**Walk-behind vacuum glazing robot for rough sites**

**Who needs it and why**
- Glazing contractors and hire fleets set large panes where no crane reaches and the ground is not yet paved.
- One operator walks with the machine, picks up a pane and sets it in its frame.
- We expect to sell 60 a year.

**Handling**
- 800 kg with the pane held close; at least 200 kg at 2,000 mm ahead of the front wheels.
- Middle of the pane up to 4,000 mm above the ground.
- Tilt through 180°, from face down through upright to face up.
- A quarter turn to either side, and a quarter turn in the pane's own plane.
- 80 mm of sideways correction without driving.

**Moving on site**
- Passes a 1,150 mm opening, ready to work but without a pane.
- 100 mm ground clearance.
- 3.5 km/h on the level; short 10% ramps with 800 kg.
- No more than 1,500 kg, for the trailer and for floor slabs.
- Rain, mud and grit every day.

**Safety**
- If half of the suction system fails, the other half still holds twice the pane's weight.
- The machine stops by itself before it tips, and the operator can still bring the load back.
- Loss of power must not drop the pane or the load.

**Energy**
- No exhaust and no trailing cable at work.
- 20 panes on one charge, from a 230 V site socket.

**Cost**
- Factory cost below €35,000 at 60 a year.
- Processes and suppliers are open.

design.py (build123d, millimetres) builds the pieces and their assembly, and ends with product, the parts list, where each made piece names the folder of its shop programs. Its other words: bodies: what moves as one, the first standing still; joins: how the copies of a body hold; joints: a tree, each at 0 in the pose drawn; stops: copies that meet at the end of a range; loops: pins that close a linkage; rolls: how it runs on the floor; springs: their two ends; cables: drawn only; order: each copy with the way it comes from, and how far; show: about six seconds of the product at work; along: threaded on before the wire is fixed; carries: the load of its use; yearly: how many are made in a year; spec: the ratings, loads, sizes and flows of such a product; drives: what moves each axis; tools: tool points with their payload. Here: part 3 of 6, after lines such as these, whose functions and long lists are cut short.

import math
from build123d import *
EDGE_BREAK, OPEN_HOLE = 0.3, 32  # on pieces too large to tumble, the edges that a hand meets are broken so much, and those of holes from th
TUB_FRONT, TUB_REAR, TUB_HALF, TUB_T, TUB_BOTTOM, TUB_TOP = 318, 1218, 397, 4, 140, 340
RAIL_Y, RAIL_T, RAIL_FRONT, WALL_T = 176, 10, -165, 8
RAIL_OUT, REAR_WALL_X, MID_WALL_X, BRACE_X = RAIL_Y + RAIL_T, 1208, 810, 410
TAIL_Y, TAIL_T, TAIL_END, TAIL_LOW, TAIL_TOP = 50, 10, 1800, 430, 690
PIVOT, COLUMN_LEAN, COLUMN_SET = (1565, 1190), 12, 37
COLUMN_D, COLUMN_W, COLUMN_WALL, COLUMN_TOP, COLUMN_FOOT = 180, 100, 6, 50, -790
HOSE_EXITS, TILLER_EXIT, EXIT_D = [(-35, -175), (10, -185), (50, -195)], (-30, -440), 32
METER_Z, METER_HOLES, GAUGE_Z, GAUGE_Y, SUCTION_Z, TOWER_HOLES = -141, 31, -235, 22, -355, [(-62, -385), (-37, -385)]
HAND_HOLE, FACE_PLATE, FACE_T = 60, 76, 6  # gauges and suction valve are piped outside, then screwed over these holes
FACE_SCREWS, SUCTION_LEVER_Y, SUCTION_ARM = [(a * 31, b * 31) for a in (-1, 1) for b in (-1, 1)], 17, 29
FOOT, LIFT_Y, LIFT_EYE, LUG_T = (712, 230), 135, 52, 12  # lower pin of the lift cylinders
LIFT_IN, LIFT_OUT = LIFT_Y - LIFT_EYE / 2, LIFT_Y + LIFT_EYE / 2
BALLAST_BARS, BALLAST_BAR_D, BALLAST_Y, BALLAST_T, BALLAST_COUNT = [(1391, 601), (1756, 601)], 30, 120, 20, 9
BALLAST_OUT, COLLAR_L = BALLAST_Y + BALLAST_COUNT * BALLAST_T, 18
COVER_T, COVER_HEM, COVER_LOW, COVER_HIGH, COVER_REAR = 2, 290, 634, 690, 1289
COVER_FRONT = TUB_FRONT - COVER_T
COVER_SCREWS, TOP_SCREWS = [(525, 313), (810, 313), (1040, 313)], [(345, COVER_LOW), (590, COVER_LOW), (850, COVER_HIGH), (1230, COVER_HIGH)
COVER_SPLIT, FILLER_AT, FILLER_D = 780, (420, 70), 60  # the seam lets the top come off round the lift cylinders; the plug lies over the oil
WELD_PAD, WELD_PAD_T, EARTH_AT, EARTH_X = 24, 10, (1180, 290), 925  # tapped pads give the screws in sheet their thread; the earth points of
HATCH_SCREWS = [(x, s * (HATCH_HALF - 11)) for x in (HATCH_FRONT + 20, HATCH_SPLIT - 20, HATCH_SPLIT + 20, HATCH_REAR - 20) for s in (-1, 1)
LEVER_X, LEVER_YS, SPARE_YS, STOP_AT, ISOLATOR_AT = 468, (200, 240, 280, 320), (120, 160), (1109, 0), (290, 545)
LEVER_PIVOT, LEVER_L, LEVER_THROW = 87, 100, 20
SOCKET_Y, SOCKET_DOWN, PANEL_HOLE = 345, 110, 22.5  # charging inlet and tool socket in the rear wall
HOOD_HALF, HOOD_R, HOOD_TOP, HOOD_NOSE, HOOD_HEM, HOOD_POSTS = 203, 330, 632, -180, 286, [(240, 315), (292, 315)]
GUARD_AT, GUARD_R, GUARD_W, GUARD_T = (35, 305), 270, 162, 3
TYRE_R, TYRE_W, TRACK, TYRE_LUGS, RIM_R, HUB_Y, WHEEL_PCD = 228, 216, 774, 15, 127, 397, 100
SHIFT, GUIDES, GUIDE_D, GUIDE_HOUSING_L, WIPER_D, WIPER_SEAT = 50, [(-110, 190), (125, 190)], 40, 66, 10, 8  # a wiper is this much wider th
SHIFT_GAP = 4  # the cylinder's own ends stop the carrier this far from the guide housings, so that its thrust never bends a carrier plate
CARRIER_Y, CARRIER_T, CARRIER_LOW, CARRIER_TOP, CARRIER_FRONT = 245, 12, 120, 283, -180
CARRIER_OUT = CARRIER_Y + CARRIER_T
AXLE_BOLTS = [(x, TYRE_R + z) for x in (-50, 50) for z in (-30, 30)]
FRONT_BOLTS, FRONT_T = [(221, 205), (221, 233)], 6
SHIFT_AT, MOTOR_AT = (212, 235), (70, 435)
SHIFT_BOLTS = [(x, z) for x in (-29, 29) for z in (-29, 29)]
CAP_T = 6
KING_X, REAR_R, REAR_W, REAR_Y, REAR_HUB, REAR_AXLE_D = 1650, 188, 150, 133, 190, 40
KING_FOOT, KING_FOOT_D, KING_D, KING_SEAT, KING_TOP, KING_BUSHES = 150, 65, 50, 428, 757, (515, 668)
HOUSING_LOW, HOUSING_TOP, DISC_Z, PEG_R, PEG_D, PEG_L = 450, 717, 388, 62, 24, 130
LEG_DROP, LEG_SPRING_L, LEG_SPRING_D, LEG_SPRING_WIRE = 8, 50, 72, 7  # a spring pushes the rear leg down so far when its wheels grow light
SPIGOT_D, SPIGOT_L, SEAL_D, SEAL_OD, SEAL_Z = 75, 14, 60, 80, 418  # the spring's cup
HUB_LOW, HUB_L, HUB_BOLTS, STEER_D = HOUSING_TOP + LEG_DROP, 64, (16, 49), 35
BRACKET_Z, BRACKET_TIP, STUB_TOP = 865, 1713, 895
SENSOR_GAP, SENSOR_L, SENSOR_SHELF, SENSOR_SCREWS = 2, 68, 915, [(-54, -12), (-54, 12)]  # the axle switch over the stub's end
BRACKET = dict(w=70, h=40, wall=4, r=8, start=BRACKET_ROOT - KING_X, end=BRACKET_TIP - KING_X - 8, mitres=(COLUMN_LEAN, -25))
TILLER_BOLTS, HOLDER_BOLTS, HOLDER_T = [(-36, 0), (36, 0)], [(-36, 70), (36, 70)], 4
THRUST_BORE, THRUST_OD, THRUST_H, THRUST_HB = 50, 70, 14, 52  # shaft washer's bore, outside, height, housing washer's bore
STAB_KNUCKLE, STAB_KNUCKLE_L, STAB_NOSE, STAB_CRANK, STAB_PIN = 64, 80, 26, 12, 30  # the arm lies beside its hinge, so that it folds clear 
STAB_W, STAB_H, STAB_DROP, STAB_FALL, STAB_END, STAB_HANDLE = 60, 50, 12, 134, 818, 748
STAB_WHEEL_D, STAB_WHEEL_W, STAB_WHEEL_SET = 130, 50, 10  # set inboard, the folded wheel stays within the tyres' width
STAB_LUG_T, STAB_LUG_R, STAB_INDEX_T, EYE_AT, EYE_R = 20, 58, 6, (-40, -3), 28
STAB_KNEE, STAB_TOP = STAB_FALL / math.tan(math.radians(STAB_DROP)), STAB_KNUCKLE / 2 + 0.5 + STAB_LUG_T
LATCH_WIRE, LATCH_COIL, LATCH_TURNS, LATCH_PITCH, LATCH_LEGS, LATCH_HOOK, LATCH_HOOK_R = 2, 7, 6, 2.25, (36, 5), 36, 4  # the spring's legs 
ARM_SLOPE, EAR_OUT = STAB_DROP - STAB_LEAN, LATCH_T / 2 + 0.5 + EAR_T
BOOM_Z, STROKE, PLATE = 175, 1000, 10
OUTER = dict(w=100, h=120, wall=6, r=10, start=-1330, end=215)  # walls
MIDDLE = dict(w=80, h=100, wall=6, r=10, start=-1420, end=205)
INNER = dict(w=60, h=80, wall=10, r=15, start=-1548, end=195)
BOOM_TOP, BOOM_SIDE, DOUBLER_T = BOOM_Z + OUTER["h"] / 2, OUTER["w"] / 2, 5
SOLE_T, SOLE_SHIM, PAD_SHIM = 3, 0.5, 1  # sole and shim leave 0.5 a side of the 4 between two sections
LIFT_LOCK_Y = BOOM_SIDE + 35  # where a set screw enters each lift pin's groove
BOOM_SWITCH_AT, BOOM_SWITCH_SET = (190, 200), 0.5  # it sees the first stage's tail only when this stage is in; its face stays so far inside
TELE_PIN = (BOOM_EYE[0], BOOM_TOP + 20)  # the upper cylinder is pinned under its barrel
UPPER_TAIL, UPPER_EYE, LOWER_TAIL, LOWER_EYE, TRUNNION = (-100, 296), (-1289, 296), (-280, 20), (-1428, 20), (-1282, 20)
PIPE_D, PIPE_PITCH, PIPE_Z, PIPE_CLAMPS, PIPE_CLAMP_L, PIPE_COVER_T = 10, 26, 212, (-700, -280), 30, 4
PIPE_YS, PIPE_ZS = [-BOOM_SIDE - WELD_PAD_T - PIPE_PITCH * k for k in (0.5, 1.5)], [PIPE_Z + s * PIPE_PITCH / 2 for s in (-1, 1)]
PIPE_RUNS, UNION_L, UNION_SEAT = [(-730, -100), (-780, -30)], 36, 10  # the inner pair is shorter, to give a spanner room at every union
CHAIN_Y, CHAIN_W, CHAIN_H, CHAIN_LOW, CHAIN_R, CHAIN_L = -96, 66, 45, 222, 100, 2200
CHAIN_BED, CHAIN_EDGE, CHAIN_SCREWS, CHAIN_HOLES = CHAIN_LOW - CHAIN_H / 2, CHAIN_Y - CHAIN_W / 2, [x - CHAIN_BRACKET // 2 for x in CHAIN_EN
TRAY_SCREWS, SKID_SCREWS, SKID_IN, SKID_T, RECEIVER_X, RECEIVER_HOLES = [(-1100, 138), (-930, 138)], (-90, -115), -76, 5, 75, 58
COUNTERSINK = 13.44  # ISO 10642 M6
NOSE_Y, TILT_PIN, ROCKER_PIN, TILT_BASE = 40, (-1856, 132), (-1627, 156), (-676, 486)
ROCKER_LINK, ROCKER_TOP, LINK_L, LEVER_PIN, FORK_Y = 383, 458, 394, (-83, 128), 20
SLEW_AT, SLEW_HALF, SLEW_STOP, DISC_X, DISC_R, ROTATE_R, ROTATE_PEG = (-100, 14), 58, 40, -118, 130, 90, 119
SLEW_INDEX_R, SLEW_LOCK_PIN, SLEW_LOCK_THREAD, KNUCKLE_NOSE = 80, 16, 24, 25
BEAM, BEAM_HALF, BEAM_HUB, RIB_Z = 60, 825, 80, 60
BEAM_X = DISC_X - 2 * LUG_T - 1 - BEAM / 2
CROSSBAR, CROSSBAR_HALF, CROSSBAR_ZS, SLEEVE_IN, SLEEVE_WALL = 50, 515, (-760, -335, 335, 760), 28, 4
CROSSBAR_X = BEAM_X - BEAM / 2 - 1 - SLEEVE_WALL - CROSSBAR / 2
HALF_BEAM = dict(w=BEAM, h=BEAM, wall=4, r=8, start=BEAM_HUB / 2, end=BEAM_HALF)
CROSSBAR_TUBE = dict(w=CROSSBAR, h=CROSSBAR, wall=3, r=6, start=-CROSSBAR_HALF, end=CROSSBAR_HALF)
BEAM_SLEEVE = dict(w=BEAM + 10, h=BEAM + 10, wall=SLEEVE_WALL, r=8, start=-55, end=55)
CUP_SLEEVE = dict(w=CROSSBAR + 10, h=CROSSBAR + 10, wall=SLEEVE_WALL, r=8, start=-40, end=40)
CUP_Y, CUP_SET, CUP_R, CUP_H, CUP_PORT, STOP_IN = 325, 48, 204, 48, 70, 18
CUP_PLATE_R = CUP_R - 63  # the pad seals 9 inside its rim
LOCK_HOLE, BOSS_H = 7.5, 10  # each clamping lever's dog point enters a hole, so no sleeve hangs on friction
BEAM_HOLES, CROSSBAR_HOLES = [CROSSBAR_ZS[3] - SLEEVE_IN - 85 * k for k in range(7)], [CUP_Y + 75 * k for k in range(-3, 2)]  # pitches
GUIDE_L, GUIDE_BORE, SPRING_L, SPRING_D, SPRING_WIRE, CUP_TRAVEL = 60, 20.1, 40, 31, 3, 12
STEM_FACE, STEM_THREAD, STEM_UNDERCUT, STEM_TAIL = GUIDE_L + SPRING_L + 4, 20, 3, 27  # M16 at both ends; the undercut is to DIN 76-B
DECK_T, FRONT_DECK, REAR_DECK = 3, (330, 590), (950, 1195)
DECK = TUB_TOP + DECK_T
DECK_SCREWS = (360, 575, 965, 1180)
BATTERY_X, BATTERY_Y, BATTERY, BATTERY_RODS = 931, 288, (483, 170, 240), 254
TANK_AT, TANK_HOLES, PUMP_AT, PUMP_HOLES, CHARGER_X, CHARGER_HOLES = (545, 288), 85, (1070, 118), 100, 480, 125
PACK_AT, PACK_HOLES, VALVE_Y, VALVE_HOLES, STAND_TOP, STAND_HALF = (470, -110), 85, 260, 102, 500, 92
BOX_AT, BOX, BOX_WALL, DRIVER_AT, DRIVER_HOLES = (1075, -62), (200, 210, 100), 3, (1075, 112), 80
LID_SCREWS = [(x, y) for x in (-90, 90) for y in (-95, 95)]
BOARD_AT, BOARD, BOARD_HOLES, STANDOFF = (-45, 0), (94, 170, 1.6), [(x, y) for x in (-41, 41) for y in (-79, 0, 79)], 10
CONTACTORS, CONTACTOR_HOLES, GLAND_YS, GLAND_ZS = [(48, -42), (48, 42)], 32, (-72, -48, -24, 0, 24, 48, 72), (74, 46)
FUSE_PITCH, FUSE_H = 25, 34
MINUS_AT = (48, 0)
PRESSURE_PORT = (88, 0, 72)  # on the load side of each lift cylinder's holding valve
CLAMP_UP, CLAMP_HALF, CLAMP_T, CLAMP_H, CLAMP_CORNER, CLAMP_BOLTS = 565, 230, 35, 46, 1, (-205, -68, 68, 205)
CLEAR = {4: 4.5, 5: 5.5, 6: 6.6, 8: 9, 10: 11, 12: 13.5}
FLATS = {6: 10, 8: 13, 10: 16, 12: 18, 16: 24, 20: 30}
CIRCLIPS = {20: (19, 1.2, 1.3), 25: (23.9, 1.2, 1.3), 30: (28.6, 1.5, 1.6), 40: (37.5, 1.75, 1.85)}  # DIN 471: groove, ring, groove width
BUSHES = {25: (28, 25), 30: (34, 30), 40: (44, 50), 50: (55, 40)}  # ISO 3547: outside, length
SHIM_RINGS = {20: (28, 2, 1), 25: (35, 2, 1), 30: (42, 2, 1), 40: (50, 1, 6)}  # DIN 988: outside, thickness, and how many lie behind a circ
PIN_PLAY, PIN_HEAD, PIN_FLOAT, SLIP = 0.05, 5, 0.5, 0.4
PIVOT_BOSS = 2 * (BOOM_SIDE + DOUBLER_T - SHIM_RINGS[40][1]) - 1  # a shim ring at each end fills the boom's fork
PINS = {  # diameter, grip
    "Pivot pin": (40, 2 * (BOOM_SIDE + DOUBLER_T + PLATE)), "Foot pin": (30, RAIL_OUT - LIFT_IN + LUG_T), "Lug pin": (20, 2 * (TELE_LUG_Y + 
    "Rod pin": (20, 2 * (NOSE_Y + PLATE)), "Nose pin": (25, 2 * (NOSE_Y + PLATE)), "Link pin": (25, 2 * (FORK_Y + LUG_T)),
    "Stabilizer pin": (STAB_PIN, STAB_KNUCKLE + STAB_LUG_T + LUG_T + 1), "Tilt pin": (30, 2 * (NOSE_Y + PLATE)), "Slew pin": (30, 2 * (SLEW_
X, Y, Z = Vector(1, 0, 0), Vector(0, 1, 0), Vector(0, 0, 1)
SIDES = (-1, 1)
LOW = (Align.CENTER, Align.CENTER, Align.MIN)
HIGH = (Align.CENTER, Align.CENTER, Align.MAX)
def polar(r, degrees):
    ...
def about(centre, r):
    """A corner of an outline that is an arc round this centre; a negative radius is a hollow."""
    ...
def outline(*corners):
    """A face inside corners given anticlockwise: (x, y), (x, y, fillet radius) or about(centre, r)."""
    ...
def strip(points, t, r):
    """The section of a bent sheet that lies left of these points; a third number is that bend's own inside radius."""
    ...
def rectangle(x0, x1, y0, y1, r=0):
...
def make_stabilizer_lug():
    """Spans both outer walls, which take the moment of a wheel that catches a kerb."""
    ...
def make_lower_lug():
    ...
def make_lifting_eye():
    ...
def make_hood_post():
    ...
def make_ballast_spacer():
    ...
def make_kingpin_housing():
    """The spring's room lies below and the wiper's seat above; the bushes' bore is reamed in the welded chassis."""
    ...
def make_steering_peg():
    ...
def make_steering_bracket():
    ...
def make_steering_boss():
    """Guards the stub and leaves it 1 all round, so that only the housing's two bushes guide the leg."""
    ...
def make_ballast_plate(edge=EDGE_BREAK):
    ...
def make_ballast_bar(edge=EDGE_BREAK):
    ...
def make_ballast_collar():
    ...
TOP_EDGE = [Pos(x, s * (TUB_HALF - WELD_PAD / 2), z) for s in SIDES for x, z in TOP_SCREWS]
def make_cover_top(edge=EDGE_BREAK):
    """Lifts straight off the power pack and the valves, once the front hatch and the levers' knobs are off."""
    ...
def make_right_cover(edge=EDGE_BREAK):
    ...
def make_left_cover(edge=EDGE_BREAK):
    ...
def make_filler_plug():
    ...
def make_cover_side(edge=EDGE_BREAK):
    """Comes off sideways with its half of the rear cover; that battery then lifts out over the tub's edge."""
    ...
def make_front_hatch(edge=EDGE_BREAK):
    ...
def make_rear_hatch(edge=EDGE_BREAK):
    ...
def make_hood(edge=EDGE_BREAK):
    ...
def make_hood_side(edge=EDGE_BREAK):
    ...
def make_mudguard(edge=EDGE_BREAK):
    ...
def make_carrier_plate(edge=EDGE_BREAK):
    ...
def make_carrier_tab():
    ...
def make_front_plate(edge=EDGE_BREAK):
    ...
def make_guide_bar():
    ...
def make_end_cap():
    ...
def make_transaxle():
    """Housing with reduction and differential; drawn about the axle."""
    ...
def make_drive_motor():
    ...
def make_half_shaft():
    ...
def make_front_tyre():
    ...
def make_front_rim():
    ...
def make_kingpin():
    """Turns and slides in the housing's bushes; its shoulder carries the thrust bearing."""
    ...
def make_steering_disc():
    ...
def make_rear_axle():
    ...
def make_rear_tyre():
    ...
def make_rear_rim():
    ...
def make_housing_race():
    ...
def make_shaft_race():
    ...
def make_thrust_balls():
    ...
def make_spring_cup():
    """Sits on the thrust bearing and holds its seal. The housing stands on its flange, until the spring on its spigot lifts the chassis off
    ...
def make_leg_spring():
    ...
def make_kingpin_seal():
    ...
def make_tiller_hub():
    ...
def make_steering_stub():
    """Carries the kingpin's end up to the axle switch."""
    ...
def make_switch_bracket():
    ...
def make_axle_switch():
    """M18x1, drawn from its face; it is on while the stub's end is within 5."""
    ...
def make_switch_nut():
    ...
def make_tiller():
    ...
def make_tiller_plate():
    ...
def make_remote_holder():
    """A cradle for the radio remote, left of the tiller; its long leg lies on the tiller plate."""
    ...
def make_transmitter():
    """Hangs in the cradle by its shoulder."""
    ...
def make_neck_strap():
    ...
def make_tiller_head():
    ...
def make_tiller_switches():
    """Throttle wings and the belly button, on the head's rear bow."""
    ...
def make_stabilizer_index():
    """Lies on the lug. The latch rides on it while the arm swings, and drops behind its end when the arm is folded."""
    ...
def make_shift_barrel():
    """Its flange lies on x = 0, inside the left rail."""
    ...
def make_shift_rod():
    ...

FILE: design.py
def make_half_beam(edge=EDGE_BREAK):
    with BuildPart() as beam:
        add(box_tube(**HALF_BEAM))
        drill(6, (BEAM_HALF - STOP_IN, BEAM / 2, 0), -Y, BEAM)
        for x in BEAM_HOLES:
            drill(LOCK_HOLE, (x, BEAM / 2, 0), -Y, BEAM)
        break_edges([*beam.faces().sort_by(Axis.X)[-1].edges(), *hole_mouths(beam)], edge)
    return beam.part


def make_disc_rib():
    return plate(WALL_T, outline((0, 0), (80, 0), (80, 8), (10, 50), (0, 50)))


def make_crossbar(edge=EDGE_BREAK):
    with BuildPart() as bar:
        add(box_tube(**CROSSBAR_TUBE))
        for s in SIDES:
            drill(6, (s * (CROSSBAR_HALF - STOP_IN), CROSSBAR / 2, 0), -Y, CROSSBAR)
            for x in CROSSBAR_HOLES:
                drill(LOCK_HOLE, (s * x, 0, CROSSBAR / 2), -Z, CROSSBAR)
        break_edges([*rims(bar, Axis.X), *hole_mouths(bar)], edge)
    return bar.part


def sleeve(size):
    with BuildPart() as part:
        add(box_tube(**size))
        drill(CLEAR[10], Z * (size["h"] / 2), -Z, SLEEVE_WALL)
    return part.part


def make_beam_sleeve():
    return sleeve(BEAM_SLEEVE)


def make_cup_sleeve():
    return sleeve(CUP_SLEEVE)


def make_sleeve_boss():
    with BuildPart() as boss:
        Cylinder(12.5, BOSS_H, align=LOW)
        Hole(5)
    return boss.part


def make_stem_guide():
    return ring(2 * CUP_SET - CROSSBAR - 10, GUIDE_BORE, GUIDE_L)


def make_stem():
    """The pad's thread runs out in an undercut, so that the pad is tightened onto the collar."""
    stop, seat, tip = GUIDE_L + CUP_TRAVEL, GUIDE_L + SPRING_L, STEM_FACE + STEM_THREAD
    return turned((0, -STEM_TAIL), (6.5, -STEM_TAIL), (8, 1.5 - STEM_TAIL), (8, 0), (10, 0), (10, stop), (11.5, stop), (11.5, seat), (17, seat), (17, STEM_FACE),
                  (6.5, STEM_FACE, 1), (6.5, STEM_FACE + STEM_UNDERCUT), (8, STEM_FACE + STEM_UNDERCUT + 2.6), (8, tip - 1.5), (6.5, tip), (0, tip))


def make_cup_spring():
    with BuildPart() as spring:
        Cylinder(SPRING_D / 2, SPRING_L, align=LOW)
        Hole(SPRING_D / 2 - SPRING_WIRE)
    return spring.part


def make_cup_plate():
    with BuildPart() as back:
        add(turned((8, 0), (24, 0), (28, 12), (CUP_PLATE_R - 12, 18, 20), (CUP_PLATE_R, 24), (CUP_PLATE_R, 31), (0, 31), (0, 22), (8, 22)))
        rod(18, (CUP_PORT, 0, -12), Z, 32)  # hose elbow, G1/4
        rod(12, (CUP_PORT, 0, -4), X, 24)
        drill(7, (CUP_PORT, 0, -6), Z, 40)
        drill(7, (CUP_PORT, 0, -4), X, 24)
    return back.part


def make_cup_rubber():
    ribs = [p for r in range(CUP_R - 35, 30, -22) for p in ((r + 2, CUP_H - 7), (r, CUP_H - 5), (r - 2, CUP_H - 7))]
    with BuildPart() as rubber:
        add(turned((6, 31), (CUP_PLATE_R, 31), (CUP_PLATE_R, 22), (CUP_PLATE_R + 16, 24, 20), (CUP_R, CUP_H - 4), (CUP_R, CUP_H), (CUP_R - 9, CUP_H), (CUP_R - 18, CUP_H - 7), *ribs, (6, CUP_H - 7)))
        drill(9, (CUP_PORT, 0, 31), Z, 20)
    return rubber.part


def make_clamping_lever():
    """M10 x 20, lever 78; drawn from the shoulder behind its dog point."""
    with BuildPart() as lever:
        for x, z, w, h in ((0, 42, 14, 15), (25, 47, 12, 10), (52, 58, 14, 9), (78, 63, 15, 9)):
            with BuildSketch(Plane((x, 0, z), x_dir=Y, z_dir=X)):
                Ellipse(w / 2, h / 2)
        loft()
        add(turned((0, -5), (3, -5), (3.5, -4.5), (3.5, 0), (5, 0), (5, 20), (8, 20), (8, 28), (11, 28), (10, 52, 3), (0, 52)))
    return lever.part


def make_coupling():
    with BuildPart() as coupling:
        Cylinder(5, BOSS_H - 0.5, align=HIGH)
        block(-15, 15, -22, 22, 0, 32, 3)
        add(turned((0, 32), (8, 32), (8, 42), (12, 42), (12, 66), (7, 70), (7, 85), (0, 85)))
    return coupling.part


# ================================================================ supply, hydraulics, vacuum and controls
def foot_plate(x, y, hole, t=4):
    """Adds a unit's foot, with a screw hole at each end."""
    block(-max(x + 10, 35), max(x + 10, 35), -max(y + 10, 20), max(y + 10, 20), 0, t, 5)
    for s in SIDES:
        drill(hole, (s * x, s * y, 0), Z, t)


def make_front_deck():
    holes = [(x, s * (RAIL_Y + RAIL_T / 2)) for x in DECK_SCREWS[:2] for s in SIDES]
    return plate(DECK_T, rectangle(*FRONT_DECK, 8 - TUB_HALF, TUB_HALF - 8, 10), (CLEAR[6], *holes), (CLEAR[6], *xy(feet(PACK, PACK_HOLES))))


def make_valve_stand():
    with BuildPart() as stand:
        extrude(Plane.XZ * strip([(STAND_HALF, DECK), (STAND_HALF, STAND_TOP), (-STAND_HALF, STAND_TOP), (-STAND_HALF, DECK)], DECK_T, 4), VALVE_HOLES + 12, both=True)
        for s in SIDES:
            drill(CLEAR[6], (0, s * VALVE_HOLES, STAND_TOP), -Z, DECK_T)
    return stand.part


CONTACTOR_FEET = [p for place in CONTACTORS for p in feet(Pos(*place), CONTACTOR_HOLES)]
BOARD_POSTS, MINUS_POSTS = [(BOARD_AT[0] + x, BOARD_AT[1] + y) for x, y in BOARD_HOLES], xy(feet(Pos(*MINUS_AT), CONTACTOR_HOLES))


def make_rear_deck():
    holes = [(x, s * (RAIL_Y + RAIL_T / 2)) for x in DECK_SCREWS[2:] for s in SIDES]
    return plate(DECK_T, rectangle(*REAR_DECK, -RAIL_OUT - 6, RAIL_OUT + 6, 10), (CLEAR[6], *holes), (CLEAR[6], *xy([CONTROLS * p for p in CONTACTOR_FEET] + feet(DRIVER, DRIVER_HOLES))))


def make_battery():
    length, width, height = BATTERY
    with BuildPart() as battery:
        block(-length / 2, length / 2, -width / 2, width / 2, 0, height, 8)
        for s in SIDES:
            rod(20, (202, s * 55, height), Z, 16)
            drill(8, (202, s * 55, height + 16), -Z, 14)
    return battery.part


def make_battery_fuse():
    """Three fuses on one bar that sits on the plus post: 250 A over the post, then 20 A and 30 A."""
    with BuildPart() as fuses:
        Cylinder(4, 12, align=HIGH)
        block(-2 * FUSE_PITCH - 12, 12, -13, 13, 0, 22, 4)
        for k in range(3):
            rod(12, (-k * FUSE_PITCH, 0, 22), Z, FUSE_H - 22)
    return fuses.part


def make_battery_frame():
    length, width, _ = BATTERY
    with BuildPart() as frame:
        add(plate(WALL_T, rectangle(-BATTERY_RODS - 14, BATTERY_RODS + 14, -width / 2 - 10, width / 2 + 10, 10), (8, *[(s * BATTERY_RODS, 0) for s in SIDES])))
        block(-length / 2 - 0.3, length / 2 + 0.3, -width / 2 - 0.3, width / 2 + 0.3, 0, WALL_T, 6, Mode.SUBTRACT)
    return frame.part


def make_battery_strap():
    return plate(5, rectangle(-BATTERY_RODS - 12, BATTERY_RODS + 12, -20, 20, 6), (CLEAR[8], *[(s * BATTERY_RODS, 0) for s in SIDES]))


def make_power_pack():
    with BuildPart() as pack:
        foot_plate(PACK_HOLES, 0, CLEAR[6])
        block(-65, 65, -45, 45, 4, 165, 4)  # manifold with pump and relief valve
        rod(130, (0, -45, 98), -Y, 205)  # motor
        rod(50, (0, -90, 182), -Y, 70)  # its terminal housing
        block(-105, 105, 45, 235, 4, 215, 25)  # tank
        rod(40, (-50, 180, 215), Z, 25)
    return pack.part


def make_valve_bank():
    sweep_of = outline(about((0, 0), 5.02), *[about(polar(20, 90 + s * LEVER_THROW), 5.02) for s in SIDES])
    with BuildPart() as bank:
        foot_plate(0, VALVE_HOLES, CLEAR[6])
        block(-40, 40, -90, 90, 4, 70)
        for y in (y - VALVE_Y for y in LEVER_YS):
            block(-55, 55, y - 18, y + 18, 4, LEVER_PIVOT + 10, 3)
            rod(32, (-55, y, 35), -X, 35)  # proportional coil
            drill(12.1, (0, y - 12.1, LEVER_PIVOT), Y, 24.2)
            extrude(Pos(0, y, LEVER_PIVOT) * Plane.XZ.location * sweep_of, 5.2, both=True, mode=Mode.SUBTRACT)  # its ends stop the lever
    return bank.part


def make_cutout_valve():
    """Flanged on the lift, telescope and tilt sections; its three valves are open only while their coils are fed."""
    sections = [y - VALVE_Y for y in LEVER_YS[:3]]
    with BuildPart() as valve:
        block(55, 90, sections[0] - 18, sections[-1] + 18, 45, 92, 3)
        for y in sections:
            rod(30, (73, y, 45), -Z, 38)
    return valve.part


def make_valve_lever():
    """Drawn from its pivot; the spool's spring returns it to the middle."""
    with BuildPart() as lever:
        Cylinder(5, LEVER_L, align=LOW)
        rod(12, (0, -12, 0), Y, 24)
    return lever.part


def make_lever_knob():
    return turned((5, 0), (7, 0), (13, 24, 12), (9, 42, 6), (0, 42), (0, 15), (5, 15))


def make_vacuum_pump():
    with BuildPart() as pump:
        foot_plate(PUMP_HOLES, 0, CLEAR[6])
        block(-80, -5, -42, 42, 4, 130, 12)  # diaphragm head
        rod(76, (-5, 0, 46), X, 88)
    return pump.part


def make_vacuum_tank():
    with BuildPart() as tank:
        foot_plate(0, TANK_HOLES, CLEAR[6])
        add(turned((0, -118), (70, -118, 40), (70, 118, 40), (0, 118)).moved(axis((0, 0, 73), X)))
        block(-55, 25, -22, 22, 135, 172, 4)  # check valve and the pump's switch
        rod(36, (96, 0, 130), Z, 55)  # water trap and filter
    return tank.part


def make_charger():
    with BuildPart() as charger:
        foot_plate(CHARGER_HOLES, 0, CLEAR[6])
        block(-110, 110, -70, 70, 4, 62, 6)
        with Locations((0, 0, 62)):
            with GridLocations(0, 18, 1, 7):
                Box(200, 4, 16, align=LOW)
    return charger.part

def make_motor_controller():
    with BuildPart() as controller:
        foot_plate(DRIVER_HOLES, 0, CLEAR[6])
        block(-68, 68, -52, 52, 4, 50, 8)
        for y in (-36, -12, 12, 36):
            rod(14, (-45, y, 50), Z, 10)
    return controller.part


GLANDS = [*[(-X, k) for k in range(2 * len(GLAND_YS))], *[(Y, k) for k in range(len(GLAND_YS))], (-Y, 6)]  # the way that a gland looks, and its number in that wall


def gland_seat(face, k):
    row, column = divmod(k, len(GLAND_YS))
    return face * (BOX[abs(round(face.Y))] / 2) + (X if face.Y else Y) * GLAND_YS[column] + Z * GLAND_ZS[row]


def make_control_box():
    length, width, height = BOX
    with BuildPart() as box:
        block(-length / 2, length / 2, -width / 2, width / 2, 0, height, 8)
        block(BOX_WALL - length / 2, length / 2 - BOX_WALL, BOX_WALL - width / 2, width / 2 - BOX_WALL, BOX_WALL, height, 5, Mode.SUBTRACT)
        for place in LID_SCREWS:
            rod(16, (*place, 0), Z, height)
            drill(4, (*place, height), -Z, 12)
        for place in BOARD_POSTS + MINUS_POSTS:
            rod(9, (*place, 0), Z, BOX_WALL + STANDOFF)
            drill(4, (*place, BOX_WALL + STANDOFF), -Z, 9)
        for place in xy(CONTACTOR_FEET):
            drill(CLEAR[6], (*place, 0), Z, BOX_WALL)
        for face, k in GLANDS:
            seat = gland_seat(face, k)
            rod(21, seat, face, 12)
            drill(15, seat - face * BOX_WALL, face, 20)
    return box.part


def make_box_lid():
    return plate(4, rectangle(-BOX[0] / 2, BOX[0] / 2, -BOX[1] / 2, BOX[1] / 2, 8), (CLEAR[4], *LID_SCREWS))


def make_contactor():
    with BuildPart() as contactor:
        foot_plate(CONTACTOR_HOLES, 0, CLEAR[6])
        block(-22, 22, -24, 24, 4, 52, 6)
        for s in SIDES:
            rod(10, (0, s * 12, 52), Z, 10)
    return contactor.part


def make_minus_bar():
    with BuildPart() as bar:
        block(-CONTACTOR_HOLES - 8, CONTACTOR_HOLES + 8, -12, 12, 0, 4, 4)
        block(-22, 22, -12, 12, 4, 30, 4)
        for s in SIDES:
            rod(8, (s * 11, 0, 30), Z, 16)
            drill(CLEAR[4], (s * CONTACTOR_HOLES, 0, 0), Z, 4)
    return bar.part


def make_earth_terminal():
    """Crimp ring M6 for 2.5 mm2; the wire leaves along x."""
    with BuildPart() as terminal:
        add(plate(0.8, outline(about((0, 0), 6), (12, -1.7), (12, 1.7)), (6.4, (0, 0))))
        rod(4.9, (11, 0, 2.5), X, 10.5)
    return terminal.part


def make_monitor_board():
    return plate(BOARD[2], rectangle(-BOARD[0] / 2, BOARD[0] / 2, -BOARD[1] / 2, BOARD[1] / 2), (4.3, *BOARD_HOLES))


def make_stop_button():
    return turned((0, -45), (10, -45), (10, -16), (11, -16), (11, 4), (14, 4), (14, 30), (20, 32), (20, 46, 8), (0, 48))


def make_stop_collar():
    return turned((11.2, 0), (26, 0), (24, 24), (15, 24), (15, 4), (11.2, 4))


def make_isolator():
    with BuildPart() as switch:
        add(turned((0, -40), (10, -40), (10, -16), (11, -16), (11, 0), (22, 0), (18, 14), (0, 14)))
        block(-6, 6, -28, 28, 14, 40, 5)
    return switch.part


def make_socket():
    return turned((0, -35), (10, -35), (10, -16), (11, -16), (11, 0), (24, 0), (24, 22, 4), (0, 22))


def make_panel_nut():
    return ring(32, 22, 8)


def face_plate(*holes):
    return plate(FACE_T, rectangle(-FACE_PLATE / 2, FACE_PLATE / 2, -FACE_PLATE / 2, FACE_PLATE / 2, 5), (CLEAR[4], *FACE_SCREWS), *holes)


def make_gauge_plate():
    return face_plate((10, *[(s * GAUGE_Y, 0) for s in SIDES]))


def make_gauge():
    """40 mm, back entry M10x1 with a barb for its hose."""
    return turned((0, -24), (2, -24), (3, -18), (2.2, -18), (2.2, -10), (5, -10), (5, 0), (8, 0), (8, 6), (19.5, 6), (19.5, 30), (17.5, 30), (17.5, 28), (0, 28))


VALVE_BACK, VALVE_BARBS = -30, {"tank": (7, 20), "pads": (20, 9), "gauge": (7, 6), "switch": (12, -13)}  # the right circuit's ports, with y downward


def make_suction_valve():
    """One valve a circuit: with its lever down the pads are vented and the tank is shut off, with it turned outward the two are joined."""
    with BuildPart() as valve:
        add(face_plate())
        Cylinder(HAND_HOLE / 2 - 1, -VALVE_BACK, align=HIGH)
        block(4 - SUCTION_LEVER_Y, SUCTION_LEVER_Y - 4, 12, 24, FACE_T, FACE_T + 8)  # stop for off
        for s in SIDES:
            block(*sorted((s * 28, s * 36)), -10, -4, FACE_T, FACE_T + 8)  # stop for on
            drill(10.1, (s * SUCTION_LEVER_Y, 0, FACE_T), -Z, 16)
            for port, (x, y) in VALVE_BARBS.items():
                drill(10, (s * x, y, VALVE_BACK), Z, 10) if port == "switch" else rod(4 if port == "gauge" else 7, (s * x, y, VALVE_BACK), -Z, 14)
    return valve.part


def make_suction_lever():
    """It latches in both places, and is pulled to be turned."""
    with BuildPart() as lever:
        add(turned((0, -16), (5, -16), (5, 0.5), (8, 0.5), (8, 13), (6, 15), (0, 15)))
        block(-4, 4, 0, SUCTION_ARM, 0.5, 15, 3)
    return lever.part


def make_vacuum_switch():
    return turned((0, -8), (5, -8), (5, 0), (10, 0), (10, 26), (6, 30), (0, 30))


def make_battery_meter():
    with BuildPart() as meter:
        block(-38, 38, -24, 24, 0, 4, 4)
        block(-25, 25, -21, 21, 4, 16, 3)
        for s in SIDES:
            drill(CLEAR[4], (s * METER_HOLES, 0, 0), Z, 4)
    return meter.part


def make_tower_bracket():
    """Drawn from the foot of the signal tower."""
    foot = at(COLUMN.inverse() * TOWER, 0, 0, 0)
    wall = -COLUMN_W / 2 - foot.Y
    with BuildPart() as bracket:
        extrude(Plane.YZ.offset(-22) * strip([(wall, -36), (wall, 0), (-22, 0)], 3, 4), 118, dir=X)
        drill(PANEL_HOLE, (0, 0, 0), -Z, 3)
        for x, z in TOWER_HOLES:
            drill(CLEAR[6], (x - foot.X, wall, z - foot.Z), -Y, 3)
    return bracket.part


def make_tower_base():
    """Foot with the sounder."""
    return turned((0, -16), (11, -16), (11, 0), (19, 0), (19, 80), (0, 80))


def make_tower_lamp():
    return turned((0, 0), (18, 0), (19, 2), (19, 38), (18, 40), (0, 40))


def make_receiver():
    with BuildPart() as receiver:
        foot_plate(RECEIVER_HOLES, 0, CLEAR[6])
        block(-48, 48, -44, 44, 4, 44, 6)
        add(turned((0, 40), (5, 40), (5, 62), (11, 64), (11, 82, 6), (0, 82)).moved(Pos(36, 0, 0)))  # aerial
    return receiver.part


# ================================================================ pins, bushes and fasteners
def to_groove(d, grip):
    """A pin is longer than its fork by the shim rings, so that the groove lies free however thick the fork comes out."""
    _, t, count = SHIM_RINGS[d]
    return grip + count * t + PIN_FLOAT


def pivot_pin(d, grip):
    """Drawn from under its head; the groove takes a DIN 471 circlip."""
    groove, _, width = CIRCLIPS[d]
    r, near = (d - PIN_PLAY) / 2, -to_groove(d, grip)
    end = near - width - 3.5
    return turned((0, end), (r - 1, end), (r, end + 1), (r, near - width), (groove / 2, near - width), (groove / 2, near), (r, near), (r, 0), (d / 2 + 5, 0), (d / 2 + 5, PIN_HEAD - 1), (d / 2 + 4, PIN_HEAD), (0, PIN_HEAD))


def make_pivot_pin():
    return pivot_pin(*PINS["Pivot pin"])


def make_foot_pin():
    return pivot_pin(*PINS["Foot pin"])


def make_lug_pin():
    return pivot_pin(*PINS["Lug pin"])


def make_rod_pin():
    return pivot_pin(*PINS["Rod pin"])


def make_nose_pin():
    return pivot_pin(*PINS["Nose pin"])


def make_link_pin():
    return pivot_pin(*PINS["Link pin"])


def make_stabilizer_pin():
    return pivot_pin(*PINS["Stabilizer pin"])


def make_tilt_pin():
    return pivot_pin(*PINS["Tilt pin"])


def make_slew_pin():
    return pivot_pin(*PINS["Slew pin"])


def make_lift_pin():
    r, end, lock = 15 - PIN_PLAY / 2, BOOM_SIDE + 5 - LIFT_OUT - LUG_T, LIFT_LOCK_Y - LIFT_OUT - LUG_T
    return turned((0, end), (r - 1, end), (r, end + 1), (r, lock - 5), (13, lock - 5), (13, lock + 5), (r, lock + 5), (r, 0), (20, 0), (20, PIN_HEAD - 1), (19, PIN_HEAD), (0, PIN_HEAD))


def make_circlip(d):
    groove, t, _ = CIRCLIPS[d]
    with BuildPart() as clip:
        with BuildSketch():
            with Locations((0, 0.7)):
                Circle(groove / 2 + 3)
            with Locations((0, -groove / 2 - 1.5)):
                RectangleRounded(12, 7, 2)
            Circle(groove / 2, mode=Mode.SUBTRACT)
            Rectangle(4, d, align=(Align.CENTER, Align.MAX), mode=Mode.SUBTRACT)
        extrude(amount=t)
    return clip.part


def make_shim_ring(d):
    outside, t, _ = SHIM_RINGS[d]
    with BuildPart() as shim:
        Cylinder(outside / 2, t, align=LOW)
        Hole(d / 2 + 0.03)
    return shim.part


def make_bush(d):
    return ring(BUSHES[d][0] + 0.06, d, BUSHES[d][1], 0.4)  # oversize, to be pressed in


def hexagon(flats, height):
    """Adds a hexagon with chamfered corners to the part being built."""
    with BuildSketch() as section:
        RegularPolygon(flats / 2, 6, major_radius=False)
    extrude(section.sketch, height)
    add(turned((0, 0), (0.6 * flats, 0), (0.6 * flats, height - 0.1 * flats), (0.48 * flats, height), (0, height)), mode=Mode.INTERSECT)


def make_bolt(d, length):
    with BuildPart() as bolt:
        hexagon(FLATS[d], {6: 4, 8: 5.3, 10: 6.4, 12: 7.5}[d])
        Cylinder(d / 2, length, align=HIGH)
    return bolt.part


def make_screw(d, length, button=False):
    r, k = ({4: 3.8, 6: 5.25, 8: 7}[d], 0.55 * d) if button else ({4: 3.5, 6: 5, 8: 6.5}[d], d)
    head = [(r, 0.2 * k), (0.75 * r, 0.75 * k), (0.45 * r, k)] if button else [(r, 0.9 * k), (0.9 * r, k)]
    with BuildPart() as screw:
        add(turned((0, -length), (d / 2, -length), (d / 2, 0), (r, 0), *head, (0, k)))
        with BuildSketch(Plane.XY.offset(k)):
            RegularPolygon((0.31 if button else 0.4) * d, 6, major_radius=False)
        extrude(amount=-0.55 * k, mode=Mode.SUBTRACT)
    return screw.part


def make_countersunk_screw(d, length):
    r = COUNTERSINK / 2
    with BuildPart() as screw:
        add(turned((0, -length), (d / 2, -length), (d / 2, d / 2 - r), (r, 0), (0, 0)))
        with BuildSketch():
            RegularPolygon(d / 3, 6, major_radius=False)
        extrude(amount=-2.2, mode=Mode.SUBTRACT)
    return screw.part


def make_lock_nut(d):
    height, top = {8: (6.8, 9.2), 16: (14.8, 19.6), 20: (18, 24)}[d]
    with BuildPart() as nut:
        hexagon(FLATS[d], height)
        Cylinder(0.46 * FLATS[d], top, align=LOW)
        Hole(d / 2)
    return nut.part


def make_stud(d, length):
    with BuildPart() as stud:
        Cylinder(d / 2, length, align=HIGH)
    return stud.part


def make_spring_pin(length):
    """ISO 8752, 6, as it sits in its hole."""
    with BuildPart() as pin:
        add(Pos(0, 0, -length / 2) * ring(6, 3.6, length))
        with Locations((0, -3, 0)):
            Box(0.7, 6, length, mode=Mode.SUBTRACT)
    return pin.part


def make_washer(d, bore, t):
    return ring(d, bore, t, 0.2)


# ================================================================ places that several pieces share
def pin_on(name, frame, place):
    return frame * on_y(place, -PINS[name][1] / 2, -1)


PIN_PLACES = {
    "Pivot pin": [pin_on("Pivot pin", BOOM, (0, 0))], "Foot pin": outward([FOOT], LIFT_IN - LUG_T, way=-1), "Lug pin": [pin_on("Lug pin", BOOM, TELE_PIN)],
    "Rod pin": [pin_on("Rod pin", BOOM, p) for p in (UPPER_EYE, LOWER_EYE)], "Nose pin": [pin_on("Nose pin", BOOM, p) for p in (ROCKER_PIN, TILT_BASE)],
    "Link pin": [pin_on("Link pin", ROCKER, (ROCKER_LINK, 0)), pin_on("Link pin", ROCKER, (ROCKER_TOP, 0)), pin_on("Link pin", HEAD, LEVER_PIN)],
    "Stabilizer pin": [stab * Pos(0, 0, STAB_TOP) for stab in STABS], "Tilt pin": [pin_on("Tilt pin", HEAD, (0, 0))],
    "Slew pin": [FRAME * Pos(0, 0, SLEW_HALF + 0.5 + LUG_T)]}


def clips(d):
    """Where the circlips of one size sit, in the order of PINS."""
    return [place * Pos(0, 0, -to_groove(d, grip) - CIRCLIPS[d][1] - 0.05) for name, (size, grip) in PINS.items() if size == d for place in PIN_PLACES[name]]


def shim_rings(d):
    """Where the shim rings behind those circlips sit."""
    _, t, count = SHIM_RINGS[d]
    return [place * Pos(0, 0, -grip - t * (k + 1)) for name, (size, grip) in PINS.items() if size == d for place in PIN_PLACES[name] for k in range(count)]


def lifted(places, z):
    return [place * Pos(0, 0, z) for place in places]


def flipped(s, z, t):
    """Lays a plate of the right side between z and z + t; for the left side it is turned over."""
    return Pos(0, 0, z + t * (s < 0)) * Rot(90 - 90 * s, 0, 0)


def on_column(z):
    """On the column's front, with y downward."""
    return COLUMN * axis((-COLUMN_D / 2, 0, z), -X, Y)


COLLARS = [axis((x, s * BALLAST_OUT, z), Y * s, X * -s) for s in SIDES for x, z in BALLAST_BARS]
COLLAR_SCREWS = [place * axis((0, BALLAST_BAR_D / 2 + 12, COLLAR_L / 2), Y) for place in COLLARS]
WHEELS = outward([(0, TYRE_R)], TRACK / 2)
REAR_WHEELS = outward([(KING_X, REAR_R)], REAR_Y)
STAB_WHEELS = [arm * axis((STAB_END + WALL_T + 0.5, -s * STAB_WHEEL_SET, -STAB_FALL), X, Y * s) for arm, s in zip(ARMS, SIDES)]
LATCH_SCREWS, LATCH_SPRINGS = ([latch * on_y((0, 0), y, 1) for latch in LATCHES] for y in (-EAR_OUT - 0.2, EAR_OUT + 0.4 + LATCH_WIRE / 2))
END_CAPS = [*outward(GUIDES, CARRIER_OUT), *outward([(KING_X, REAR_R)], REAR_HUB + 0.5), *lifted(STAB_WHEELS, STAB_WHEEL_W + 0.5)]
GUIDE_HOUSINGS = outward(GUIDES, CARRIER_Y - SHIFT - SHIFT_GAP, way=-1)
GUIDE_WIPERS = [place * seat for seat in (axis((0, 0, WIPER_SEAT), -Z), Pos(0, 0, GUIDE_HOUSING_L - WIPER_SEAT)) for place in GUIDE_HOUSINGS]
SENSOR = KING * Pos(0, 0, STUB_TOP + SENSOR_GAP)
BOOM_SWITCH = BOOM * on_y(BOOM_SWITCH_AT, BOOM_SIDE - OUTER["wall"] + BOOM_SWITCH_SET, 1)
SWITCH_BRACKETS = [KING, BOOM * on_y(BOOM_SWITCH_AT, BOOM_SIDE, 1) * Pos(0, 0, -BRACKET_Z - BRACKET["h"] / 2)]
SHIFTER = Pos(SHIFT_AT[0], -RAIL_Y, SHIFT_AT[1]) * Rot(0, 0, -90)
MOUTHS = lifted([TUBES * p for size in (OUTER, MIDDLE) for p in mouth(size)], PLATE)
SOLE_NAMES = {INNER["w"]: ("Narrow sole", "Narrow shim"), MIDDLE["w"]: ("Sole pad", "Sole shim"), MIDDLE["h"]: ("Wide sole", "Wide shim")}
SOLES = []  # for each stage, four soles with their shims at the mouth round it, then four on its tail; each from the stage outward
for guide, stage in ((OUTER, MIDDLE), (MIDDLE, INNER)):
    for places, layers in ((lifted(mouth(guide), -guide["wall"] - SOLE_SHIM - SOLE_T), ((0, 0), (1, SOLE_T))), (tail(stage), ((1, 0), (0, SOLE_SHIM)))):
        SOLES += [(SOLE_NAMES[stage["wh"[k % 2]]][kind], TUBES * place * Pos(0, 0, z)) for k, place in enumerate(places) for kind, z in layers]
TRUNNIONS = outward([TRUNNION], NOSE_Y + PLATE, BOOM)
FRONT_DISC = FRAME * across(DISC_X - 2 * LUG_T - 1)
SPINDLE = FRAME * axis((DISC_X, 0, 0), -X)
ROTATION_LOCK = FRAME * axis((DISC_X - 2 * LUG_T - 1, -ROTATE_R, 0), -X)
SLEW_LOCK = FRAME * axis((-SLEW_INDEX_R, 0, -SLEW_HALF - 0.5 - LUG_T), -Z)
CROSSBARS = [FRAME * axis((CROSSBAR_X, 0, z), X, Y) for z in CROSSBAR_ZS]
HALF_BEAMS = [FRAME * axis((BEAM_X, 0, 0), X, Z * s) for s in SIDES]
BEAM_STOPS = [beam * on_y((BEAM_HALF - STOP_IN, 0), 0, 1) for beam in HALF_BEAMS]
CROSSBAR_STOPS = [bar * on_y((s * (CROSSBAR_HALF - STOP_IN), 0), 0, 1) for bar in CROSSBARS for s in SIDES]
LEVERS = [*[place * axis((0, BEAM / 2 - 1, 0), Y, Z * -math.copysign(1, z)) for place, z in zip(SLEEVES, CROSSBAR_ZS)],  # beside the beam, these clear the energy chain when the frame is slewed
          *[place * axis((CROSSBAR / 2 - 1, 0, 0), X, Z * -math.copysign(1, off)) for place, (_, _, off) in zip(HOLDERS, CUP_SPOTS)]]
COUPLINGS = [place * axis((0, -BEAM_SLEEVE["w"] / 2 - BOSS_H, 0), -Y, X) for place in SLEEVES]
SLEEVE_BOSSES = lifted(LEVERS, SLEEVE_WALL + 2) + lifted(COUPLINGS, -BOSS_H)
STOP, ISOLATOR = Pos(*STOP_AT, COVER_HIGH + COVER_T), axis((COVER_FRONT, *ISOLATOR_AT), -X, Y)
PANEL_NUTS = [place * Pos(0, 0, -t) * Rot(180, 0, 0) for place, t in ((STOP, COVER_T), (ISOLATOR, COVER_T), *[(p, COVER_T) for p in SOCKETS], (TOWER, 3))]
METER, GAUGE_PLATE, SUCTION = on_column(METER_Z) * Rot(0, 0, 90), on_column(GAUGE_Z), on_column(SUCTION_Z)
GAUGES, SUCTION_LEVERS = feet(GAUGE_PLATE, GAUGE_Y, z=FACE_T), feet(SUCTION, SUCTION_LEVER_Y, z=FACE_T)
VACUUM_SWITCHES = [SUCTION * axis((s * VALVE_BARBS["switch"][0], VALVE_BARBS["switch"][1], VALVE_BACK), -Z) for s in SIDES]
VALVE_LEVERS, PRESSURE_SWITCHES = [Pos(LEVER_X, y, STAND_TOP + LEVER_PIVOT) for y in LEVER_YS], [place * Pos(*PRESSURE_PORT) for place in LIFTS]
CLAMP_SCREWS = [CLAMP * Pos(CLAMP_T / 2, y, CLAMP_H) for y in CLAMP_BOLTS]
PIPE_STACKS = [BOOM * on_y((x, PIPE_Z), -BOOM_SIDE - WELD_PAD_T, -1) for x in PIPE_CLAMPS]
PIPES = [[BOOM * axis((start, y, z), X) for z in PIPE_ZS] for y, (start, _) in zip(PIPE_YS, PIPE_RUNS)]
UNIONS = [BOOM * axis((x - s * UNION_SEAT, y, z), X * s) for y, ends in zip(PIPE_YS, PIPE_RUNS) for z in PIPE_ZS for x, s in zip(ends, SIDES)]
CHAIN_FEET = [BOOM * Pos(x, CHAIN_Y + s * CHAIN_HOLES, CHAIN_BED + up) for x, up in zip(CHAIN_SCREWS, (0, 2 * CHAIN_R)) for s in SIDES]
HUB_SCREWS = [KING * on_y((0, HUB_LOW + z), -25, -1) for z in HUB_BOLTS]
BATTERY_STUDS = [p for battery in BATTERIES for p in feet(battery, BATTERY_RODS, z=BATTERY[2] + 5)]
FLOOR_FEET = [*[p for unit in TANKS for p in feet(unit, y=TANK_HOLES)], *[p for unit in PUMPS for p in feet(unit, PUMP_HOLES)], *feet(CHARGER, CHARGER_HOLES)]
DECK_FEET = [*feet(PACK, PACK_HOLES), *feet(VALVES, y=VALVE_HOLES), *feet(DRIVER, DRIVER_HOLES), *[CONTROLS * p for p in CONTACTOR_FEET]]
HATCH_EDGE = [Pos(*p, COVER_HIGH) for p in HATCH_SCREWS]


def under(places, t):
    """Turned over, under a sheet of this thickness."""
    return [place * Pos(0, 0, -t) * Rot(180, 0, 0) for place in places]


WELD_PADS = {  # the piece that they are welded to, and their places; z points away from it
    "Tub-1": lifted(FLOOR_FEET, -WELD_PAD_T) + outward(COVER_SCREWS, TUB_HALF - TUB_T, way=-1), "Rail-2": [Pos(EARTH_X, RAIL_Y + RAIL_T / 2, TUB_TOP)],
    "Front deck-1": under(DECK_FEET[:2], DECK_T), "Valve stand-1": under(DECK_FEET[2:4], DECK_T), "Rear deck-1": under(DECK_FEET[4:], DECK_T),
    "Cover top-1": under(HATCH_EDGE[:2], COVER_T), "Left cover-1": under(HATCH_EDGE[2::2], COVER_T), "Right cover-1": under([Pos(*EARTH_AT, COVER_HIGH), *HATCH_EDGE[3::2]], COVER_T),
    "Cover side-1": under(TOP_EDGE[:4], COVER_T), "Cover side-2": under(TOP_EDGE[4:], COVER_T),
    "Outer boom-1": lifted(feet(RECEIVER, RECEIVER_HOLES) + PIPE_STACKS, -WELD_PAD_T)}
EARTHS = lifted([WELD_PADS["Rail-2"][0], WELD_PADS["Right cover-1"][0]], WELD_PAD_T)
BATTERY_FUSE = BATTERIES[1] * Pos(202, -55, BATTERY[2] + 16)

if __name__ == "__main__":
    assembly = Compound(children=[
        # ---- chassis
        Pos() * make_tub(),  # Tub-1
        *copies(make_rail(), pair(RAIL_Y, RAIL_T)),  # Rail
        *copies(make_weld_pad(), [place for places in WELD_PADS.values() for place in places]),  # Weld pad
        *copies(make_cross_wall(), [across(TUB_FRONT), across(MID_WALL_X)]),  # Cross wall
        *copies(make_outer_wall(), [across(x, s, WALL_T) for s in SIDES for x in (TUB_FRONT, BRACE_X)]),  # Outer wall
        *copies(make_rear_wall(), [across(REAR_WALL_X, s, WALL_T) for s in SIDES]),  # Rear wall
        *copies(make_tail_plate(), pair(TAIL_Y, TAIL_T)),  # Tail plate
        COLUMN * Rot(0, -90, 0) * make_column(),  # Column-1
        COLUMN * Pos(0, 0, COLUMN_TOP) * make_column_cap(),  # Column cap-1
        *copies(make_grommet(), [COLUMN * on_y(p, -COLUMN_W / 2, -1) for p in (*HOSE_EXITS, TILLER_EXIT)]),  # Grommet
        on_y(PIVOT, -PIVOT_BOSS / 2, 1) * make_pivot_boss(),  # Pivot boss-1
        *copies(make_guide_housing(), GUIDE_HOUSINGS),  # Guide housing
        *copies(make_foot_lug(), pair(LIFT_IN - LUG_T, LUG_T)),  # Foot lug
        *copies(make_foot_boss(), outward([FOOT], LIFT_OUT)),  # Foot boss
        *copies(make_stabilizer_lug(), [hinge * flipped(s, STAB_TOP - STAB_LUG_T, STAB_LUG_T) for hinge, s in zip(HINGES, SIDES)]),  # Stabilizer lug
        *copies(make_stabilizer_index(), [hinge * flipped(s, STAB_TOP, STAB_INDEX_T) for hinge, s in zip(HINGES, SIDES)]),  # Stabilizer index
        *copies(make_lower_lug(), [hinge * flipped(s, -STAB_KNUCKLE / 2 - 0.5 - LUG_T, LUG_T) for hinge, s in zip(HINGES, SIDES)]),  # Lower lug
        *copies(make_lifting_eye(), [hinge * Pos(EYE_AT[0], s * EYE_AT[1], STAB_TOP) * across(-LUG_T / 2) for hinge, s in zip(HINGES, SIDES)]),  # Lifting eye
        *copies(make_hood_post(), outward(HOOD_POSTS, RAIL_OUT)),  # Hood post
        *copies(make_ballast_spacer(), outward(BALLAST_BARS, TAIL_Y + TAIL_T)),  # Ballast spacer
        KING * Pos(0, 0, HOUSING_LOW) * make_kingpin_housing(),  # Kingpin housing-1
        KING * Pos(PEG_R, 0, DISC_Z - LEG_DROP) * make_steering_peg(),  # Steering peg-1
        KING * Pos(0, 0, BRACKET_Z) * make_steering_bracket(),  # Steering bracket-1
        KING * Pos(0, 0, BRACKET_Z - 26) * make_steering_boss(),  # Steering boss-1
        *copies(make_ballast_bar(), [on_y(p, 0, -1) for p in BALLAST_BARS]),  # Ballast bar
        *copies(make_ballast_plate(), [pair(BALLAST_Y + k * BALLAST_T, BALLAST_T)[s] for s in (0, 1) for k in range(BALLAST_COUNT)]),  # Ballast plate
        *copies(make_ballast_collar(), COLLARS),  # Ballast collar
        *copies(make_stud(8, 12), COLLAR_SCREWS),  # Collar screw

        # ---- covers
        Pos() * make_cover_top(),  # Cover top-1
        Pos() * make_left_cover(),  # Left cover-1
        Pos() * make_right_cover(),  # Right cover-1
        Pos(*FILLER_AT, COVER_LOW) * make_filler_plug(),  # Filler plug-1
        *copies(make_cover_side(), pair(TUB_HALF, COVER_T)),  # Cover side
        Pos(0, 0, COVER_HIGH) * make_front_hatch(),  # Front hatch-1
        Pos(0, 0, COVER_HIGH) * make_rear_hatch(),  # Rear hatch-1
        Pos() * make_hood(),  # Hood-1
        *copies(make_hood_side(), pair(HOOD_HALF, COVER_T)),  # Hood side
        *copies(make_mudguard(), [Pos(GUARD_AT[0], s * (HOOD_HALF + COVER_T), GUARD_AT[1]) * Rot(0, 0, 90 - 90 * s) for s in SIDES]),  # Mudguard
        *copies(make_screw(6, 12, True), outward(COVER_SCREWS, TUB_HALF + COVER_T) + TOP_EDGE + lifted(HATCH_EDGE, COVER_T)),  # Cover screw
        *copies(make_screw(8, 14, True), outward(HOOD_POSTS, HOOD_HALF + COVER_T)),  # Hood screw
        # ---- drive axle and side shift
        Pos(0, 0, TYRE_R) * make_transaxle(),  # Transaxle-1
        on_y(MOTOR_AT, 45, -1) * make_drive_motor(),  # Drive motor-1
        *copies(make_half_shaft(), outward([(0, TYRE_R)], HUB_Y)),  # Half shaft
        *copies(make_front_rim(), WHEELS),  # Front rim
        *copies(make_front_tyre(), [WHEELS[0], WHEELS[1] * Rot(180, 0, 0)]),  # Front tyre
        *copies(make_bolt(12, 20), [wheel * Pos(*polar(WHEEL_PCD / 2, 15 + 90 * k), HUB_Y - TRACK / 2 + 5) for wheel in WHEELS for k in range(4)]),  # Wheel bolt
        *copies(make_carrier_plate(), pair(CARRIER_Y, CARRIER_T)),  # Carrier plate
        *copies(make_carrier_tab(), [across(CARRIER_FRONT + FRONT_T, s, WALL_T) for s in SIDES]),  # Carrier tab
        across(CARRIER_FRONT) * make_front_plate(),  # Front plate-1
        *copies(make_screw(8, 14, True), [axis((CARRIER_FRONT, s * y, z), -X) for s in SIDES for y, z in FRONT_BOLTS]),  # Front screw
        *copies(make_bolt(10, 25), outward(AXLE_BOLTS, CARRIER_Y, way=-1)),  # Axle bolt
        *copies(make_guide_bar(), [on_y(p, 0, 1) for p in GUIDES]),  # Guide bar
        *copies(make_wiper(GUIDE_D), GUIDE_WIPERS),  # Guide wiper
        *copies(make_end_cap(), END_CAPS),  # End cap
        *copies(make_bolt(10, 25), lifted(END_CAPS, CAP_T)),  # Cap bolt
        SHIFTER * make_shift_barrel(),  # Shift barrel-1
        SHIFTER * Pos(CARRIER_Y - RAIL_Y, 0, 0) * make_shift_rod(),  # Shift rod-1
        *copies(make_screw(8, 20), [SHIFTER * axis((-12, y, z), -X) for y, z in SHIFT_BOLTS]),  # Shift screw
        on_y(SHIFT_AT, -CARRIER_OUT, -1) * make_bolt(12, 30),  # Shift bolt-1
        # ---- steering
        KING * make_kingpin(),  # Kingpin-1
        KING * Pos(0, 0, DISC_Z) * make_steering_disc(),  # Steering disc-1
        on_y((KING_X, REAR_R), 0, 1) * make_rear_axle(),  # Rear axle-1
        *copies(make_rear_rim(), REAR_WHEELS),  # Rear rim
        *copies(make_rear_tyre(), REAR_WHEELS),  # Rear tyre
        KING * Pos(0, 0, KING_SEAT) * make_shaft_race(),  # Shaft race-1
        KING * Pos(0, 0, KING_SEAT + THRUST_H / 2) * make_thrust_balls(),  # Thrust balls-1
        KING * axis((0, 0, KING_SEAT + THRUST_H), -Z) * make_housing_race(),  # Housing race-1
        KING * make_spring_cup(),  # Spring cup-1
        KING * Pos(0, 0, HOUSING_LOW + SPIGOT_L) * make_leg_spring(),  # Leg spring-1
        KING * Pos(0, 0, SEAL_Z) * make_kingpin_seal(),  # Kingpin seal-1
        KING * Pos(0, 0, HOUSING_TOP - WIPER_SEAT) * make_wiper(KING_D),  # Kingpin wiper-1
        KING * Pos(0, 0, HUB_LOW) * make_tiller_hub(),  # Tiller hub-1
        KING * Pos(0, 0, KING_TOP + 1) * make_steering_stub(),  # Steering stub-1
        *copies(make_switch_bracket(), SWITCH_BRACKETS),  # Switch bracket
        SENSOR * make_axle_switch(),  # Axle switch-1
        *copies(make_switch_nut(), [place * seat for place in SWITCH_BRACKETS for seat in (Pos(0, 0, SENSOR_SHELF), axis((0, 0, SENSOR_SHELF - 3), -Z))]),  # Switch nut
        *copies(make_screw(4, 10, True), [KING * Pos(x, y, BRACKET_Z + BRACKET["h"] / 2 + 3) for x, y in SENSOR_SCREWS]),  # Switch screw
        *copies(make_bolt(8, 65), HUB_SCREWS),  # Hub bolt
        *copies(make_lock_nut(8), [p * axis((0, 0, -50), -Z) for p in HUB_SCREWS]),  # Hub nut
        TILLER_START * make_tiller(),  # Tiller-1
        TILLER_END * across(0) * make_tiller_plate(),  # Tiller plate-1
        TILLER_END * Pos(WALL_T, 0, 0) * make_tiller_head(),  # Tiller head-1
        TILLER_END * Pos(WALL_T, 0, 0) * make_tiller_switches(),  # Tiller switches-1
        *copies(make_screw(8, 25), [TILLER_END * axis((0, y, z), -X) for y, z in TILLER_BOLTS]),  # Tiller screw
        TILLER_END * Pos(WALL_T, 0, 0) * make_remote_holder(),  # Remote holder-1
        *copies(make_screw(6, 12, True), [TILLER_END * axis((WALL_T + HOLDER_T, y, z), X) for y, z in HOLDER_BOLTS]),  # Holder screw
        TILLER_END * Pos(WALL_T, 0, 0) * make_transmitter(),  # Radio transmitter-1
        TILLER_END * Pos(WALL_T, 0, 0) * make_neck_strap(),  # Neck strap-1
